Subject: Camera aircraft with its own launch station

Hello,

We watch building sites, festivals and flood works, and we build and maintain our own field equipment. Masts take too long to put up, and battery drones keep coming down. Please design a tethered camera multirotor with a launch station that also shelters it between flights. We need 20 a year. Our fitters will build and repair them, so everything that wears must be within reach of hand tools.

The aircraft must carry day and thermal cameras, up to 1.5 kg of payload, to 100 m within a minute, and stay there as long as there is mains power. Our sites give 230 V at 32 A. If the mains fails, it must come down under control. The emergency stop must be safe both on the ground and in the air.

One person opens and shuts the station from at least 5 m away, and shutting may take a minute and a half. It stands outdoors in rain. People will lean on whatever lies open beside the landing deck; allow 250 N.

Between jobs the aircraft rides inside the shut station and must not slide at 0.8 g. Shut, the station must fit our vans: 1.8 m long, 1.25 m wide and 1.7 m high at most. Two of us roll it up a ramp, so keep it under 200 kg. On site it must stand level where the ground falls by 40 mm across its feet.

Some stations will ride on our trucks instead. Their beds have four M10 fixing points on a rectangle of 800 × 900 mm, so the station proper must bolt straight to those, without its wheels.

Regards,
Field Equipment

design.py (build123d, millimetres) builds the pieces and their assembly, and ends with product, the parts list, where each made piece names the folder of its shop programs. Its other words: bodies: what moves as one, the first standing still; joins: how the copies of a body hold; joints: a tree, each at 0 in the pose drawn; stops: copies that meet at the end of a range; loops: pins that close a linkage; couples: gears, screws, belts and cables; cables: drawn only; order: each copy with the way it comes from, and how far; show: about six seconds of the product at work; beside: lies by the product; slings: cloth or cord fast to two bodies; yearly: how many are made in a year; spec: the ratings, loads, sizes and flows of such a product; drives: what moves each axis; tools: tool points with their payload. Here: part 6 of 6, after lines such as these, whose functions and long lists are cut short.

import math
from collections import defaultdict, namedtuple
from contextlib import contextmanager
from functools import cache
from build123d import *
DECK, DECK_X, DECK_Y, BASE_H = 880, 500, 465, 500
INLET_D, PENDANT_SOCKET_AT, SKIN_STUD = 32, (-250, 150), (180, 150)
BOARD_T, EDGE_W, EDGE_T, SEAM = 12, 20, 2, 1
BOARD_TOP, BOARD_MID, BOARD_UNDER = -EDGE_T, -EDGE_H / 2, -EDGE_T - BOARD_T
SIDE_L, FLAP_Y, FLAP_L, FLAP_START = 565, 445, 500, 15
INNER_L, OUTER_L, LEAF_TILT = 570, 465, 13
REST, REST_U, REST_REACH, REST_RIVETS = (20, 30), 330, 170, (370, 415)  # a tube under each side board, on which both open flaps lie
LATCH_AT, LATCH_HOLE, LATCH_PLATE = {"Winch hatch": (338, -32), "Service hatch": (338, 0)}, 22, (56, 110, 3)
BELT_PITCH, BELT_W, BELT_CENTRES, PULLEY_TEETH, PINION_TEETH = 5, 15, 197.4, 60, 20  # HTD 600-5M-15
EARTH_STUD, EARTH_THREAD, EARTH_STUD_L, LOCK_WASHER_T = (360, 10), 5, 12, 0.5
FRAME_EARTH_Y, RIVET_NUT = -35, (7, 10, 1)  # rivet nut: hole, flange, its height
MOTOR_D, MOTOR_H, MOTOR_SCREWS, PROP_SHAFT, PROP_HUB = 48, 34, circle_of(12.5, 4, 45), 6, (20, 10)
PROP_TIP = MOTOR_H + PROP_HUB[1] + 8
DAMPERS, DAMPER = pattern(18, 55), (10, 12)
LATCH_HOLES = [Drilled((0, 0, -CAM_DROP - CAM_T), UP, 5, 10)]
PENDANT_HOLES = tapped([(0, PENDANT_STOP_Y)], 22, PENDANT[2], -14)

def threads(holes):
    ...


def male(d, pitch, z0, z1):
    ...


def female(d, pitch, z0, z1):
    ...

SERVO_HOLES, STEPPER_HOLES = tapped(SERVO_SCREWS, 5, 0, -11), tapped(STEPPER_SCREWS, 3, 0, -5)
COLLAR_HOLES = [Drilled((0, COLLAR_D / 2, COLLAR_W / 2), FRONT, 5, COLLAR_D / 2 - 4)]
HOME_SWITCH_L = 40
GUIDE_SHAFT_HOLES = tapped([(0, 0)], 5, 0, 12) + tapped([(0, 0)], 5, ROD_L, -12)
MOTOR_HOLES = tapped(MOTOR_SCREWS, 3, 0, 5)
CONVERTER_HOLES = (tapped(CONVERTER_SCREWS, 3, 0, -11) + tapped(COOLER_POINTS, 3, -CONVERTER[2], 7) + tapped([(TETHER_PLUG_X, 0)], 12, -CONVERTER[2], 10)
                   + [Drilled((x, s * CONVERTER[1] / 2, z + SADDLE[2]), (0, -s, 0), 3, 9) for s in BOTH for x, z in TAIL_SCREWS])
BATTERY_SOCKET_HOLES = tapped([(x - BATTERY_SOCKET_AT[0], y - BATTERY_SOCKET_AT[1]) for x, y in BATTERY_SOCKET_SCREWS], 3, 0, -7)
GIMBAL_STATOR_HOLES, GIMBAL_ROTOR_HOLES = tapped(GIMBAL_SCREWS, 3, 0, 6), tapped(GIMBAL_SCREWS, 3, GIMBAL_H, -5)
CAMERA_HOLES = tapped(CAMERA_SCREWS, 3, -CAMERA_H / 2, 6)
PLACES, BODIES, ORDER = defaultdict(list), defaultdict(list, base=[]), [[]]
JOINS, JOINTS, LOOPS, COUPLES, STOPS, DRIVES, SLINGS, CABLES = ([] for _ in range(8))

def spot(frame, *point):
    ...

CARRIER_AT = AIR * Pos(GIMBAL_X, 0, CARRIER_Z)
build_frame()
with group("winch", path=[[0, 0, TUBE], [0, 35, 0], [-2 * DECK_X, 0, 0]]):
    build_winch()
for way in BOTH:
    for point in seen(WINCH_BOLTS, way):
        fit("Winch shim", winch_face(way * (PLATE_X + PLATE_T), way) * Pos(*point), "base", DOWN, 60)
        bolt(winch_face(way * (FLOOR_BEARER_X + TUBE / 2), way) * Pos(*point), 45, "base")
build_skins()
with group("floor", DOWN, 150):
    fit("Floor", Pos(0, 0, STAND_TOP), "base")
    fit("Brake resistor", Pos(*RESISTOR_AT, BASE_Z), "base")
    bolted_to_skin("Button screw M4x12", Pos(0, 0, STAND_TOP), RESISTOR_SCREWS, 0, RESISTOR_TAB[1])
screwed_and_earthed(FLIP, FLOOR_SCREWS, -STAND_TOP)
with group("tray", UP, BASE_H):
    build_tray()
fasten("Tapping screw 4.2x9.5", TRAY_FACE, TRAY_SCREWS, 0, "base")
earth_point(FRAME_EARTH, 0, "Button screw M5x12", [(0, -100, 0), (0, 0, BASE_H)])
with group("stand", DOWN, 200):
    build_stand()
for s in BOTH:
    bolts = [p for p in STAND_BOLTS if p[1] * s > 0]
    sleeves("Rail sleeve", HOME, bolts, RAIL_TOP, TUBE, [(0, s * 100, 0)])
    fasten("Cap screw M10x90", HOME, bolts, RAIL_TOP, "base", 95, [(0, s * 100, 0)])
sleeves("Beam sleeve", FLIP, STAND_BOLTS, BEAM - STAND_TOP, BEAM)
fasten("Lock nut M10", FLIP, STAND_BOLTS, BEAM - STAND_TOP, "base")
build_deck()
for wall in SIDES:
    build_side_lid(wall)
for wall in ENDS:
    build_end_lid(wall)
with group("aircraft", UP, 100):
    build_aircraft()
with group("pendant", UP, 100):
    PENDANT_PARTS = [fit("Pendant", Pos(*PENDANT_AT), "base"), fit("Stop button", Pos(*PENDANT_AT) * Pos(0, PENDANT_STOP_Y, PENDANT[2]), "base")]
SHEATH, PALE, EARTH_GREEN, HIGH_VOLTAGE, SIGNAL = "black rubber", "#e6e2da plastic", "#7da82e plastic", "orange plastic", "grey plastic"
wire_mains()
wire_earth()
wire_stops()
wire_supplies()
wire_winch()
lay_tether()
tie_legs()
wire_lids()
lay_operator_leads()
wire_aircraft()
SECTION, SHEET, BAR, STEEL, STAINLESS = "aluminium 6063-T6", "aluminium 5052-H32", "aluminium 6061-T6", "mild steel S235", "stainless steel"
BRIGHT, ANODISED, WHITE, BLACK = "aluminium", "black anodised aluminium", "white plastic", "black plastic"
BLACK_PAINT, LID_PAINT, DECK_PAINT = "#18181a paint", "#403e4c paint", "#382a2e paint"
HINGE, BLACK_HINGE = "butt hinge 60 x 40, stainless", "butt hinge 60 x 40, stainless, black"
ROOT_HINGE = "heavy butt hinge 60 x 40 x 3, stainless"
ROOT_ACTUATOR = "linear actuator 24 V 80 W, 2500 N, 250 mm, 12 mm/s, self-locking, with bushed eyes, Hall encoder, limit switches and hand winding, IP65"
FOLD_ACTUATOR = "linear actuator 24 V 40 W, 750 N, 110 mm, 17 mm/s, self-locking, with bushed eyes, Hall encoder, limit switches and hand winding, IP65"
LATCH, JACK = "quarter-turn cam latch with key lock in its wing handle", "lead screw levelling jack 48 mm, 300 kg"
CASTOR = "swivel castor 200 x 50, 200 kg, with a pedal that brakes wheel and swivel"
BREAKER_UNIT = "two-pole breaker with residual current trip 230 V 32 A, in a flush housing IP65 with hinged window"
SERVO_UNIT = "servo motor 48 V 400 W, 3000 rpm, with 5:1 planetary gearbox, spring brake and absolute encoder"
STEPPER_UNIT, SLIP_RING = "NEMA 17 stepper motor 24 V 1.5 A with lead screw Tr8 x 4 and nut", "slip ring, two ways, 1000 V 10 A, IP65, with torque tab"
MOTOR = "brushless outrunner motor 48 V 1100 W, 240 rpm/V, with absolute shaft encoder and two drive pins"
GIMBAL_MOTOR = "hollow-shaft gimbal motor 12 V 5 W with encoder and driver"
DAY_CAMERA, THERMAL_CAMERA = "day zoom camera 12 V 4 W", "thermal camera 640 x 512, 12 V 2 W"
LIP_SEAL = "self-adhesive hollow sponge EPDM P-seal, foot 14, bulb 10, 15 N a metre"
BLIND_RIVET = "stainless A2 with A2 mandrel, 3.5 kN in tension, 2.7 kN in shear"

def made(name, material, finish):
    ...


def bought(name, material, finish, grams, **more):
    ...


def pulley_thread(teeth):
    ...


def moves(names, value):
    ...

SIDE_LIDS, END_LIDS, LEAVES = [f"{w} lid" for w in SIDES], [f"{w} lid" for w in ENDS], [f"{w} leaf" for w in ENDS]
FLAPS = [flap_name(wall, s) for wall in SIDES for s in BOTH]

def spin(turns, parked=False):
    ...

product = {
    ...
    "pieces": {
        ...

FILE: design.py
        "Leg foot": made("Leg foot", BAR, BRIGHT),
        "Belly post": made("Belly post", BAR, BRIGHT),
        "Dome post": made("Dome post", BAR, BRIGHT),
        "Dome washer": made("Dome washer", BAR, "#7a2630 anodised aluminium"),
        "Gimbal yoke": made("Gimbal yoke", SHEET, BRIGHT),
        "Camera cradle": made("Camera cradle", SHEET, ANODISED),
        "Dome": made("Dome", "ASA", WHITE),
        "Belly": made("Belly", "ASA", BLACK),
        "Far tail pod": made("Far tail pod", "PA12", BLACK),
        "Near tail pod": made("Near tail pod", "PA12", BLACK),
        "Belt guard": made("Belt guard", "PA12", BLACK),
        "Battery door": made("Battery door", SHEET, ANODISED),
        "Door gasket": made("Door gasket", "foam", "black rubber"),
        "Mains skin": made("Mains skin", SHEET, BLACK_PAINT),
        "Lid clevis": made("Lid clevis", BAR, BRIGHT),
        "Sheave arm": made("Sheave arm", BAR, BRIGHT),
        "Keeper plate": made("Keeper plate", "stainless steel 304", STAINLESS),
        "Service skin": made("Service skin", SHEET, BLACK_PAINT),
        "Service cover": made("Service cover", SHEET, BLACK_PAINT),
        "Cover gasket": made("Cover gasket", "foam", "black rubber"),
        "Side notch plug": made("Side notch plug", "foam", "black rubber"),
        "End notch plug": made("End notch plug", "foam", "black rubber"),
        "Flap rest": made("Flap rest", SECTION, BRIGHT),
        "Eave": made("Eave", SHEET, BRIGHT),
        "Hinge leaf": bought(HINGE, STAINLESS, STAINLESS, 36),
        "Hinge wing": bought(HINGE, STAINLESS, STAINLESS, 23),
        "Root hinge leaf": bought(ROOT_HINGE, STAINLESS, STAINLESS, 44),
        "Root hinge wing": bought(ROOT_HINGE, STAINLESS, STAINLESS, 31),
        "Black hinge leaf": bought(BLACK_HINGE, STAINLESS, LID_PAINT, 36),
        "Black hinge wing": bought(BLACK_HINGE, STAINLESS, LID_PAINT, 23),
        "Strap": bought("polyester webbing 48 x 1, cut and punched", "fabric", "white fabric", 60),
        "Seam seal": bought("neoprene-faced stretch fabric tape 24 x 2, cut to length", "fabric", "black rubber", 14),
        "Root actuator": bought(ROOT_ACTUATOR, "aluminium", ANODISED, 1750),
        "Root actuator rod": bought(ROOT_ACTUATOR, STAINLESS, STAINLESS, 450),
        "Fold actuator": bought(FOLD_ACTUATOR, "aluminium", ANODISED, 680),
        "Fold actuator rod": bought(FOLD_ACTUATOR, "aluminium", BRIGHT, 120),
        "Latch body": bought(LATCH, "plastic", WHITE, 30, threads=male(LATCH_HOLE, 1, -6, -BOARD_T - 3)),
        "Latch handle": bought(LATCH, "plastic", WHITE, 25, threads=threads(LATCH_HOLES)),
        "Latch cam": bought(LATCH, "steel", "zinc steel", 20),
        "Latch nut": bought("panel nut M22 x 1", "brass", "nickel", 6, threads=female(LATCH_HOLE, 1, 0, 3)),
        "Flush pull": bought("recessed pull 70 x 36", "zinc", "dark grey paint", 45),
        "Beam plug": bought("ribbed tube plug 40 x 40", "LDPE", BLACK, 8),
        "Rest plug": bought("ribbed tube plug 30 x 20", "LDPE", BLACK, 3),
        "Castor top": bought(CASTOR, "steel", "zinc steel", 550),
        "Castor fork": bought(CASTOR, "steel", "zinc steel", 850),
        "Castor wheel": bought(CASTOR, "rubber", "black rubber", 1100),
        "Jack tube": bought(JACK, "steel", "zinc steel", 1200),
        "Jack leg": bought(JACK, "steel", "zinc steel", 900),
        "Jack crank": bought(JACK, "steel", "#a8301e paint", 600),
        "Grommet": bought("cable grommet 12 x 9", "rubber EPDM", "black rubber", 0.5),
        "Cable bush": bought("flanged cable bush 9 x 7", "rubber EPDM", "black rubber", 0.2),
        "Lead gland": bought("cable gland M24 with insert for three 5 mm leads, spare way plugged", "plastic", BLACK, 12, threads=male(24, 1, 0, 15)),
        "Ledge seal": bought("self-adhesive hollow sponge EPDM seal 12 x 3, 20 N a metre, 930 long", "foam", "black rubber", 8),
        "Side ledge seal": bought("self-adhesive hollow sponge EPDM seal 12 x 3, 20 N a metre, 363 long", "foam", "black rubber", 3),
        "Hinge seal": bought("self-adhesive hollow sponge EPDM seal 8 x 3, 20 N a metre", "foam", "black rubber", 6),
        "Ridge seal": bought("self-adhesive hollow sponge EPDM seal 12 x 2.5", "foam", "light grey rubber", 8),
        "Side lip seal": bought(f"{LIP_SEAL}, 888 long", "foam", "light grey rubber", 35),
        "Flap lip seal": bought(f"{LIP_SEAL}, 445 long", "foam", "light grey rubber", 18),
        "Fan": bought("fan 120 x 25, 24 V 9 W, 190 m3/h", "plastic", BLACK, 170),
        "Louvre": bought("louvred filter grille for a 120 mm fan, IP54", "plastic", BLACK, 60),
        "Stop button": bought("emergency stop head 22 mm", "plastic", "red plastic", 35, threads=male(22, 1, 0, -12)),
        "Stop contacts": bought("contact block, two opening contacts 24 V 6 A", "plastic", BLACK, 45, threads=female(22, 1, 0, 14)),
        "Mains inlet": bought("locking mains inlet 230 V 32 A, IP67, M32", "plastic", BLACK, 60, threads=male(INLET_D, 1, 0, -12)),
        "Network socket": bought("sealed RJ45 socket, M24", "plastic", BLACK, 25, threads=male(24, 1, 0, -12)),
        "Pendant socket": bought("sealed eight-pole socket 24 V, M24", "plastic", BLACK, 25, threads=male(24, 1, 0, -12)),
        "Pendant": bought("pendant IP65 24 V with two-channel stop contacts, two hold-to-run buttons, 10 m lead and plug", "plastic", "yellow plastic", 350, threads=threads(PENDANT_HOLES)),
        "Deck sensor": bought("magnetic field switch 24 V, senses a magnet 35 mm off", "plastic", BLACK, 20),
        "Hatch switch": bought("coded RFID safety switch 24 V, two channels, on within 10 mm of its tag and off beyond 18, IP67", "plastic", BLACK, 45),
        "Hatch tag": bought("coded RFID tag for a safety switch, IP67", "plastic", BLACK, 20),
        "Socket nut": bought("panel nut M24 x 1", "plastic", BLACK, 3, threads=female(24, 1, 0, 5)),
        "Inlet nut": bought("panel nut M32 x 1", "plastic", BLACK, 5, threads=female(INLET_D, 1, 0, 5)),
        "Tether supply": bought("fan-cooled isolated power supply 230 V to 800 V DC, 6.7 kW, with power-line coupler and covered terminals", "aluminium", BRIGHT, 6400),
        "Winch supply": bought("fan-cooled power supply 230 V to 48 V, 480 W, with fuse and covered terminals", "aluminium", BRIGHT, 900),
        "Control supply": bought("fan-cooled power supply 230 V to 24 V, 480 W, with fuse and covered terminals", "aluminium", BRIGHT, 900),
        "Winch drive": bought("servo drive 48 V 30 A peak, with brake output and safe stop input", "aluminium", BRIGHT, 400),
        "Station computer": bought("embedded computer 24 V 20 W with tether modem, Ethernet switch, RS-485 and sensor inputs", "aluminium", BRIGHT, 650),
        "DIN rail": bought("top-hat rail 35 x 7.5, EN 60715", "steel", "zinc steel", 80),
        "Breaker": bought(BREAKER_UNIT, "plastic", "dark grey plastic", 380),
        "Breaker window": bought(BREAKER_UNIT, "plastic", "clear", 20),
        "Stop transmitter": bought("fail-safe radio stop transmitter 24 V with aerial", "plastic", "light grey plastic", 140),
        "Contactor": bought("contactor 230 V 40 A, coil 24 V", "plastic", "light grey plastic", 340),
        "Insulation monitor": bought("insulation monitor 1000 V DC with trip contact", "plastic", "light grey plastic", 150),
        "Safety relay": bought("configurable safety relay 24 V with logic and timers, 20 inputs, relay contacts 8 A and a serial port", "plastic", "light grey plastic", 380),
        "Stepper driver": bought("stepper driver 24 V 2 A", "plastic", "light grey plastic", 110),
        "Terminal block": bought("fused terminal block 24 V 32 A", "plastic", "light grey plastic", 90),
        "Brake chopper": bought("brake chopper 48 V, on at 53 V, 15 A, with fault contact", "plastic", "light grey plastic", 130),
        "Earth block": bought("earth terminal block, ten terminals for 10 mm2, 57 A", "plastic", EARTH_GREEN, 110),
        "Brake resistor": bought("braking resistor 4.7 ohm 400 W in an aluminium case, with thermal switch, IP65", "aluminium", BRIGHT, 650),
        "Winch servo": bought(SERVO_UNIT, "aluminium", ANODISED, 2500, threads=threads(SERVO_HOLES)),
        "Winch servo shaft": bought(SERVO_UNIT, "steel", "steel", 110),
        "Drum pulley": bought("timing pulley HTD 5M, 60 teeth, bore 20 with keyway", "aluminium", BRIGHT, 340, threads=pulley_thread(PULLEY_TEETH)),
        "Servo pulley": bought("timing pulley HTD 5M, 20 teeth, bore 14 with keyway", "aluminium", BRIGHT, 40, threads=pulley_thread(PINION_TEETH)),
        "Belt": bought("timing belt HTD 600-5M-15", "rubber", "black rubber", 35),
        "Key": bought("parallel key DIN 6885 A 6 x 6 x 20", "steel", "steel", 5),
        "Tether coil": bought("tether cable 4 mm, 2 x 0.75 mm2 with aramid, 1000 V, 110 m", "cable", WHITE, 2200),
        "Drum clamp": bought("sealed two-pole terminal box 1000 V 10 A with clamp for the aramid", "plastic", BLACK, 35),
        "Slip ring": bought(SLIP_RING, "aluminium", ANODISED, 220),
        "Slip ring rotor": bought(SLIP_RING, "aluminium", ANODISED, 80),
        "Stepper": bought(STEPPER_UNIT, "steel", ANODISED, 280, threads=threads(STEPPER_HOLES)),
        "Lead screw": bought(STEPPER_UNIT, STAINLESS, STAINLESS, 110),
        "Lead nut": bought(STEPPER_UNIT, "brass", "brass", 12),
        "Guide shaft": bought("hardened stainless shaft 10 h6 x 270, ends tapped M5", STAINLESS, STAINLESS, 162, threads=threads(GUIDE_SHAFT_HOLES)),
        "Linear bushing": bought("sealed linear ball bushing LM10LUU", STAINLESS, STAINLESS, 62),
        "Swivel spacer": bought("spacer 8 x 12 x 5", STAINLESS, STAINLESS, 2.4),
        "Winch shim": bought("slotted shim 35 x 30 for M8, 0.5 to 4 thick as the gap asks", STAINLESS, STAINLESS, 13),
        "Stop collar": bought("set collar DIN 705 A 10", STAINLESS, STAINLESS, 18, threads=threads(COLLAR_HOLES)),
        "Load pin": bought("load pin 8 f7, 500 N, 5 V bridge, with keeper slot", STAINLESS, STAINLESS, 18),
        "Home switch": bought("inductive proximity switch M8 x 1, 24 V, 4 mm range", STAINLESS, STAINLESS, 15, threads=male(8, 1, 0, HOME_SWITCH_L)),
        "Motor stator": bought(MOTOR, "aluminium", ANODISED, 125, threads=threads(MOTOR_HOLES)),
        "Motor rotor": bought(MOTOR, "aluminium", ANODISED, 70, threads=male(PROP_SHAFT, 1, MOTOR_H + PROP_HUB[1] - 2, PROP_TIP)),
        "Upper propeller": bought("carbon propeller 15 x 5, anticlockwise", "plastic", "#2a2a2e plastic", 27),
        "Lower propeller": bought("carbon propeller 15 x 5, clockwise", "plastic", "#2a2a2e plastic", 27),
        "Arm plug": bought("tube plug 30", "PVC", BLACK, 3),
        "Speed controller": bought("brushless speed controller 48 V 40 A with encoder input and position hold", "plastic", BLACK, 28),
        "Battery": bought("hard-case lithium polymer battery 44.4 V 2.6 Ah, 130 A, with blind-mate contacts, fuse, protection, balancer, thermistor and remote switch", "plastic", "blue plastic", 820),
        "Battery socket": bought("blind-mate battery socket 60 V 130 A with signal pins", "plastic", BLACK, 20, threads=threads(BATTERY_SOCKET_HOLES)),
        "Battery pad": bought("self-adhesive foam pad 40 x 30 x 10", "foam", "black rubber", 1),
        "Charger": bought("lithium charger module 50 V to 49.2 V 1 A, constant current and voltage, with cut-off and thermistor input", "aluminium", BRIGHT, 25),
        "Stop receiver": bought("fail-safe radio stop receiver 60 V with switch output and wire aerial", "plastic", BLACK, 15),
        "Autopilot": bought("autopilot 12 V 3 W with backup radio, and a second supply input that feeds its gimbal outputs and backs up the first", "plastic", BLACK, 70),
        "Air modem": bought("tether modem and video encoder 12 V 6 W", "aluminium", BRIGHT, 60),
        "Satellite antenna": bought("satellite receiver with compass 5 V", "plastic", BLACK, 30),
        "Converter": bought("DC converter 800 V to 50 V, 6.2 kW, with heat sink, fan output and power-line coupler", "aluminium", ANODISED, 1000, threads=threads(CONVERTER_HOLES)),
        "Converter fan": bought("fan 50 x 15, 12 V 3 W, 10 l/s, IP55", "plastic", BLACK, 28),
        "Tether anchor": bought("potted tether termination with two-hole flange and side outlet, 1.5 kN", "aluminium", ANODISED, 24),
        "Tether plug": bought("keyed screw-lock plug 1000 V 10 A, IP67", "plastic", BLACK, 12, threads=male(12, 1.5, 0, -8)),
        "Pod dowel": bought("hollow spring dowel 10 x 8 x 8", STAINLESS, STAINLESS, 1.8),
        "Damper": bought("rubber damper 10 x 12, M3 both ends", "rubber", "black rubber", 3, threads=female(3, 0.5, 0, DAMPER[1])),
        "Gimbal stator": bought(GIMBAL_MOTOR, "aluminium", BRIGHT, 38, threads=threads(GIMBAL_STATOR_HOLES)),
        "Gimbal rotor": bought(GIMBAL_MOTOR, "aluminium", BRIGHT, 26, threads=threads(GIMBAL_ROTOR_HOLES)),
        "Day camera": bought(DAY_CAMERA, "aluminium", BLACK_PAINT, 260, threads=threads(CAMERA_HOLES)),
        "Day lens": bought(DAY_CAMERA, "glass", BLACK, 30),
        "Thermal camera": bought(THERMAL_CAMERA, "aluminium", "white paint", 170, threads=threads(CAMERA_HOLES)),
        "Thermal lens": bought(THERMAL_CAMERA, "glass", BLACK, 30),
        "Drum bearing inner ring": {"bought": "BEARING 6205"},
        "Drum bearing outer ring": {"bought": "BEARING 6205"},
        "Small bearing inner ring": {"bought": "BEARING 608"},
        "Small bearing outer ring": {"bought": "BEARING 608"},
        "Tilt bearing inner ring": {"bought": "BEARING 623"},
        "Tilt bearing outer ring": {"bought": "BEARING 623"},
        "Tilt pivot": {"bought": "STANDOFF M3x22"},
        "Cap screw M3x8": {"bought": "ISO4762 M3x8", "finish": STAINLESS},
        "Cap screw M3x12": {"bought": "ISO4762 M3x12", "finish": STAINLESS},
        "Cap screw M3x30": {"bought": "ISO4762 M3x30", "finish": STAINLESS},
        "Cap screw M3x45": {"bought": "ISO4762 M3x45", "finish": STAINLESS},
        "Cap screw M5x12": {"bought": "ISO4762 M5x12", "finish": STAINLESS},
        "Cap screw M5x16": {"bought": "ISO4762 M5x16", "finish": STAINLESS},
        "Cap screw M6x16": {"bought": "ISO4762 M6x16", "finish": STAINLESS},
        "Cap screw M8x12": {"bought": "ISO4762 M8x12", "finish": STAINLESS},
        "Cap screw M10x60": {"bought": "ISO4762 M10x60", "finish": STAINLESS},
        "Cap screw M10x90": {"bought": "ISO4762 M10x90", "finish": STAINLESS},
        "Button screw M3x6": {"bought": "ISO7380 M3x6", "finish": STAINLESS},
        "Button screw M3x8": {"bought": "ISO7380 M3x8", "finish": STAINLESS},
        "Button screw M3x20": {"bought": "ISO7380 M3x20", "finish": STAINLESS},
        "Button screw M4x6": {"bought": "ISO7380 M4x6", "finish": STAINLESS},
        "Button screw M4x12": {"bought": "ISO7380 M4x12", "finish": STAINLESS},
        "Button screw M4x25": {"bought": "ISO7380 M4x25", "finish": STAINLESS},
        "Button screw M4x30": {"bought": "ISO7380 M4x30", "finish": STAINLESS},
        "Button screw M4x35": {"bought": "ISO7380 M4x35", "finish": STAINLESS},
        "Button screw M5x8": {"bought": "ISO7380 M5x8", "finish": STAINLESS},
        "Button screw M5x12": {"bought": "ISO7380 M5x12", "finish": STAINLESS},
        "Button screw M5x16": {"bought": "ISO7380 M5x16", "finish": STAINLESS},
        "Button screw M8x20": {"bought": "ISO7380 M8x20", "finish": STAINLESS},
        "Button screw M8x25": {"bought": "ISO7380 M8x25", "finish": STAINLESS},
        "Button screw M8x35": {"bought": "ISO7380 M8x35", "finish": STAINLESS},
        "Button screw M8x45": {"bought": "ISO7380 M8x45", "finish": STAINLESS},
        "Black button screw M8x40": {"bought": "ISO7380 M8x40", "finish": LID_PAINT},
        "Penny washer M8": bought("penny washer 8.4 x 30 x 1.5", STAINLESS, LID_PAINT, 8),
        "Washer M5": {"bought": "ISO7089 M5", "finish": STAINLESS},
        "Washer M3": {"bought": "ISO7089 M3", "finish": STAINLESS},
        "Sunk screw M6x16": {"bought": "ISO10642 M6x16", "finish": STAINLESS},
        "Set screw M5x8": {"bought": "ISO4026 M5x8"},
        "Tapping screw 4.2x9.5": {"bought": "TAPPING 4.2x9.5", "finish": STAINLESS},
        "Tapping screw 4.2x32": {"bought": "TAPPING 4.2x32", "finish": STAINLESS},
        "Blind rivet 4x10": bought(f"blind rivet ISO 15983 4 x 10, {BLIND_RIVET}", STAINLESS, STAINLESS, 1.4, set=True),
        "Rivet 4x14": {"bought": "RIVET 4x14"},
        "Rivet 4x17": {"bought": "RIVET 4x17"},
        "Rivet 4x18": {"bought": "RIVET 4x18"},
        "Rivet 4x19": {"bought": "RIVET 4x19"},
        "Blind rivet 4x30": bought(f"blind rivet DIN 7337 A 4 x 30, {BLIND_RIVET}", STAINLESS, STAINLESS, 3, set=True),
        "Black rivet 4x14": {"bought": "RIVET 4x14", "finish": LID_PAINT},
        "Black rivet 4x15.5": {"bought": "RIVET 4x15.5", "finish": LID_PAINT},
        "Wide blind rivet 4x18": bought(f"blind rivet 4 x 18 with 12 mm head, {BLIND_RIVET}", STAINLESS, LID_PAINT, 2.6, set=True),
        "Washer M8": {"bought": "ISO7089 M8", "finish": STAINLESS},
        "Lock nut M10": {"bought": "ISO7040 M10"},
        "Propeller nut": {"bought": "ISO7040 M6"},
        "Clinch nut M3": {"bought": "CLINCH M3"},
        "Clinch nut M4": {"bought": "CLINCH M4"},
        "Standoff": {"bought": "STANDOFF M3x10"},
        "Cover standoff": {"bought": "STANDOFF M4x3.5"},
        "E-clip 5": {"bought": "DIN6799 5"},
        "E-clip 6": {"bought": "DIN6799 6"},
        "E-clip 8": {"bought": "DIN6799 8"},
        "Earth stud": {"bought": "STUD M5x12"},
        "Lock nut M5": {"bought": "ISO7040 M5"},
        "Rivet nut M5": bought("knurled rivet nut M5", "aluminium", BRIGHT, 0.9, threads=female(EARTH_THREAD, 0.8, -9, RIVET_NUT[2])),
        "Switch nut": {"bought": "ISO4035 M8x1"},
        "Lock nut M4": {"bought": "ISO10511 M4"},
        "Toothed washer M4": bought("toothed lock washer DIN 6797 A 4.3", "steel", "zinc steel", 0.2),
        "Toothed washer M5": bought("toothed lock washer DIN 6797 A 5.3", "steel", "zinc steel", 0.3),
        "Earth lug": bought("flag ring terminal M5, 6 mm2", "copper", "nickel", 3),
        "Dowel": {"bought": "ISO2338 10x80"},
        "Clevis dowel": {"bought": "ISO2338 4x20"},
        "Arm dowel": {"bought": "ISO2338 3x6"},
        "Skid magnet": {"bought": "MAGNET 6x10"},
        "Skid cap": bought("round end cap 10 x 13", "PVC", "grey plastic", 0.8),
    },
    "bodies": BODIES,
    "joins": JOINS,
    "joints": JOINTS,
    "loops": LOOPS,
    "couples": COUPLES,
    "stops": STOPS,
    "slings": SLINGS,
    "drives": DRIVES,
    "tools": [{"on": "Gimbal carrier-1", "at": spot(CARRIER_AT, 0, 0, 0), "payload_kg": 1.5}],
    # 230 V 32 A in 6 mm2: inlet, breaker (worked from outside), then the control and winch supplies, and through the contactor the tether supply.
    # Earth: 6 mm2 from the inlet to a terminal of its own on the earth block, and from there, each on its own terminal, to the studs in the mains skin and the tray,
    # the frame's rivet nut and the tether supply; 1.5 mm2 to the two small supplies and the insulation monitor.
    # 800 V, 4 A in hover and 8.3 A at most: tether supply, slip ring, drum clamp, tether (5 ohms), plug, converter. The same two cores carry the data of both modems.
    # 48 V 10 A: winch supply to the winch drive; one cable to the servo's motor and brake (8 A, 25 A peak), one to its encoder.
    # When the aircraft drives the winch, the brake chopper on the drive's bus switches the 4.7 ohm resistor in at 53 V: it takes 600 W, against 35 W at 15 N,
    # 356 W at the rated torque (18 kJ in 100 m, 30 K) and 524 W at the peak. Its thermal switch and the chopper's fault contact order a landing.
    # 24 V 20 A: control supply, fused terminals, then the computer, both fans and the safety relay. One fan blows in and one out: 90 m3/h through the
    # filters carry off the supplies' 310 W in hover at a rise of 10 K, and 600 W at full power at 20 K.
    # The stop on the pendant, those on the two skins and the insulation monitor's contact open the safety relay. It drops the contactor, both lid driver boards and the stop
    # transmitter at once. On the deck the stop receiver then opens the battery's switch, so the rotors have no source. Aloft it orders a landing on the battery, and opens the
    # switch only at touch-down; until the two deck sensors are made, and for 140 s at most, the relay's delayed contacts let winch and level wind take in the dead tether.
    # The two hatch switches override that delay. A hatch lifted by 20 mm drops the 800 V, the winch drive's safe stop (its spring brake falls) and the stepper driver at once,
    # whatever the deck sensors say, and nothing starts again until both are shut and the stop is reset.
    # The pendant's two buttons and the deck sensors are inputs of the safety relay; a serial lead tells the computer their state and brings back the rotors' parking angles.
    # Two of its contacts go to the permit plug of each lid driver board: "open" while that button is held, "close" while that one is held, both deck sensors are made and
    # all six rotors are parked. With neither closed the bridges sleep, whatever the computer sends; the board's controller reads which it is, and runs only that way.
    # Each lid driver board drives five actuators (3.3 A at a root, 1.7 A at a fold), limits and measures each current, and backs one off when its encoder lags; RS-485 to the computer.
    # The stepper driver runs the level wind (1.5 A); home switch and load pin go to the computer, as do the three network sockets, two of them for the operators.
    # 50 V aloft, 59 A in hover at 100 m and 120 A at most: converter (124 A) and battery (fused, through an ideal diode that loses 3 W in hover) to the power board, each by two plugs.
    # Six speed controllers (20 A each) hang on it; their phases (three 1.5 mm2 PTFE cores) and encoder leads run in the arms. The converter feeds its own fan and sheds 90 W in hover, which warm its 10 l/s by 8 K.
    # The charger takes 50 V from the board and fills the battery through a fuse at 1 A, in an hour after a landing from 100 m; it reads the battery's thermistor.
    # 12 V aloft, from two regulators on the power board, each behind its own fuse. 5 A, of which 2.7 A are used: the modem (cameras) and, through the autopilot's second input,
    # the gimbal motors. 0.5 A: the autopilot (3 W; speed controllers' signals, satellite receiver), which falls back on its second input. The stop receiver runs on the battery.
    "cables": CABLES,
    "order": ORDER[0],
    "beside": PENDANT_PARTS,
    "show": [
        {"move": {**spin(3), "climb": 700, "drum": 350, "level wind": 4}, "seconds": 1.5},
        {"move": {**spin(6), "day pan": 90, "thermal pan": 90, "day tilt": -50, "thermal tilt": -50}, "seconds": 1},
        {"move": {**spin(9, True), "climb": 0, "drum": 0, "level wind": 0, **moves(("day pan", "thermal pan", "day tilt", "thermal tilt"), 0)}, "seconds": 1.5},
        {"move": moves(SIDE_LIDS, 90), "seconds": 0.8},
        {"move": moves(FLAPS, 90), "seconds": 0.7},
        {"move": {**moves(END_LIDS, 90), **moves(LEAVES, 90 - LEAF_TILT)}, "seconds": 1.2},
    ],
    "spec": {"grams": 167000, "volts": 230, "watts": 7300,
             "loads": [{"on": "Flap board-1", "newtons": 250, "way": [0, 0, -1], "at": [DECK_X + REST_U, FLAP_Y + FLAP_L - 2 * EDGE_W, DECK + BOARD_TOP]}]},  # a lean on an open flap
}
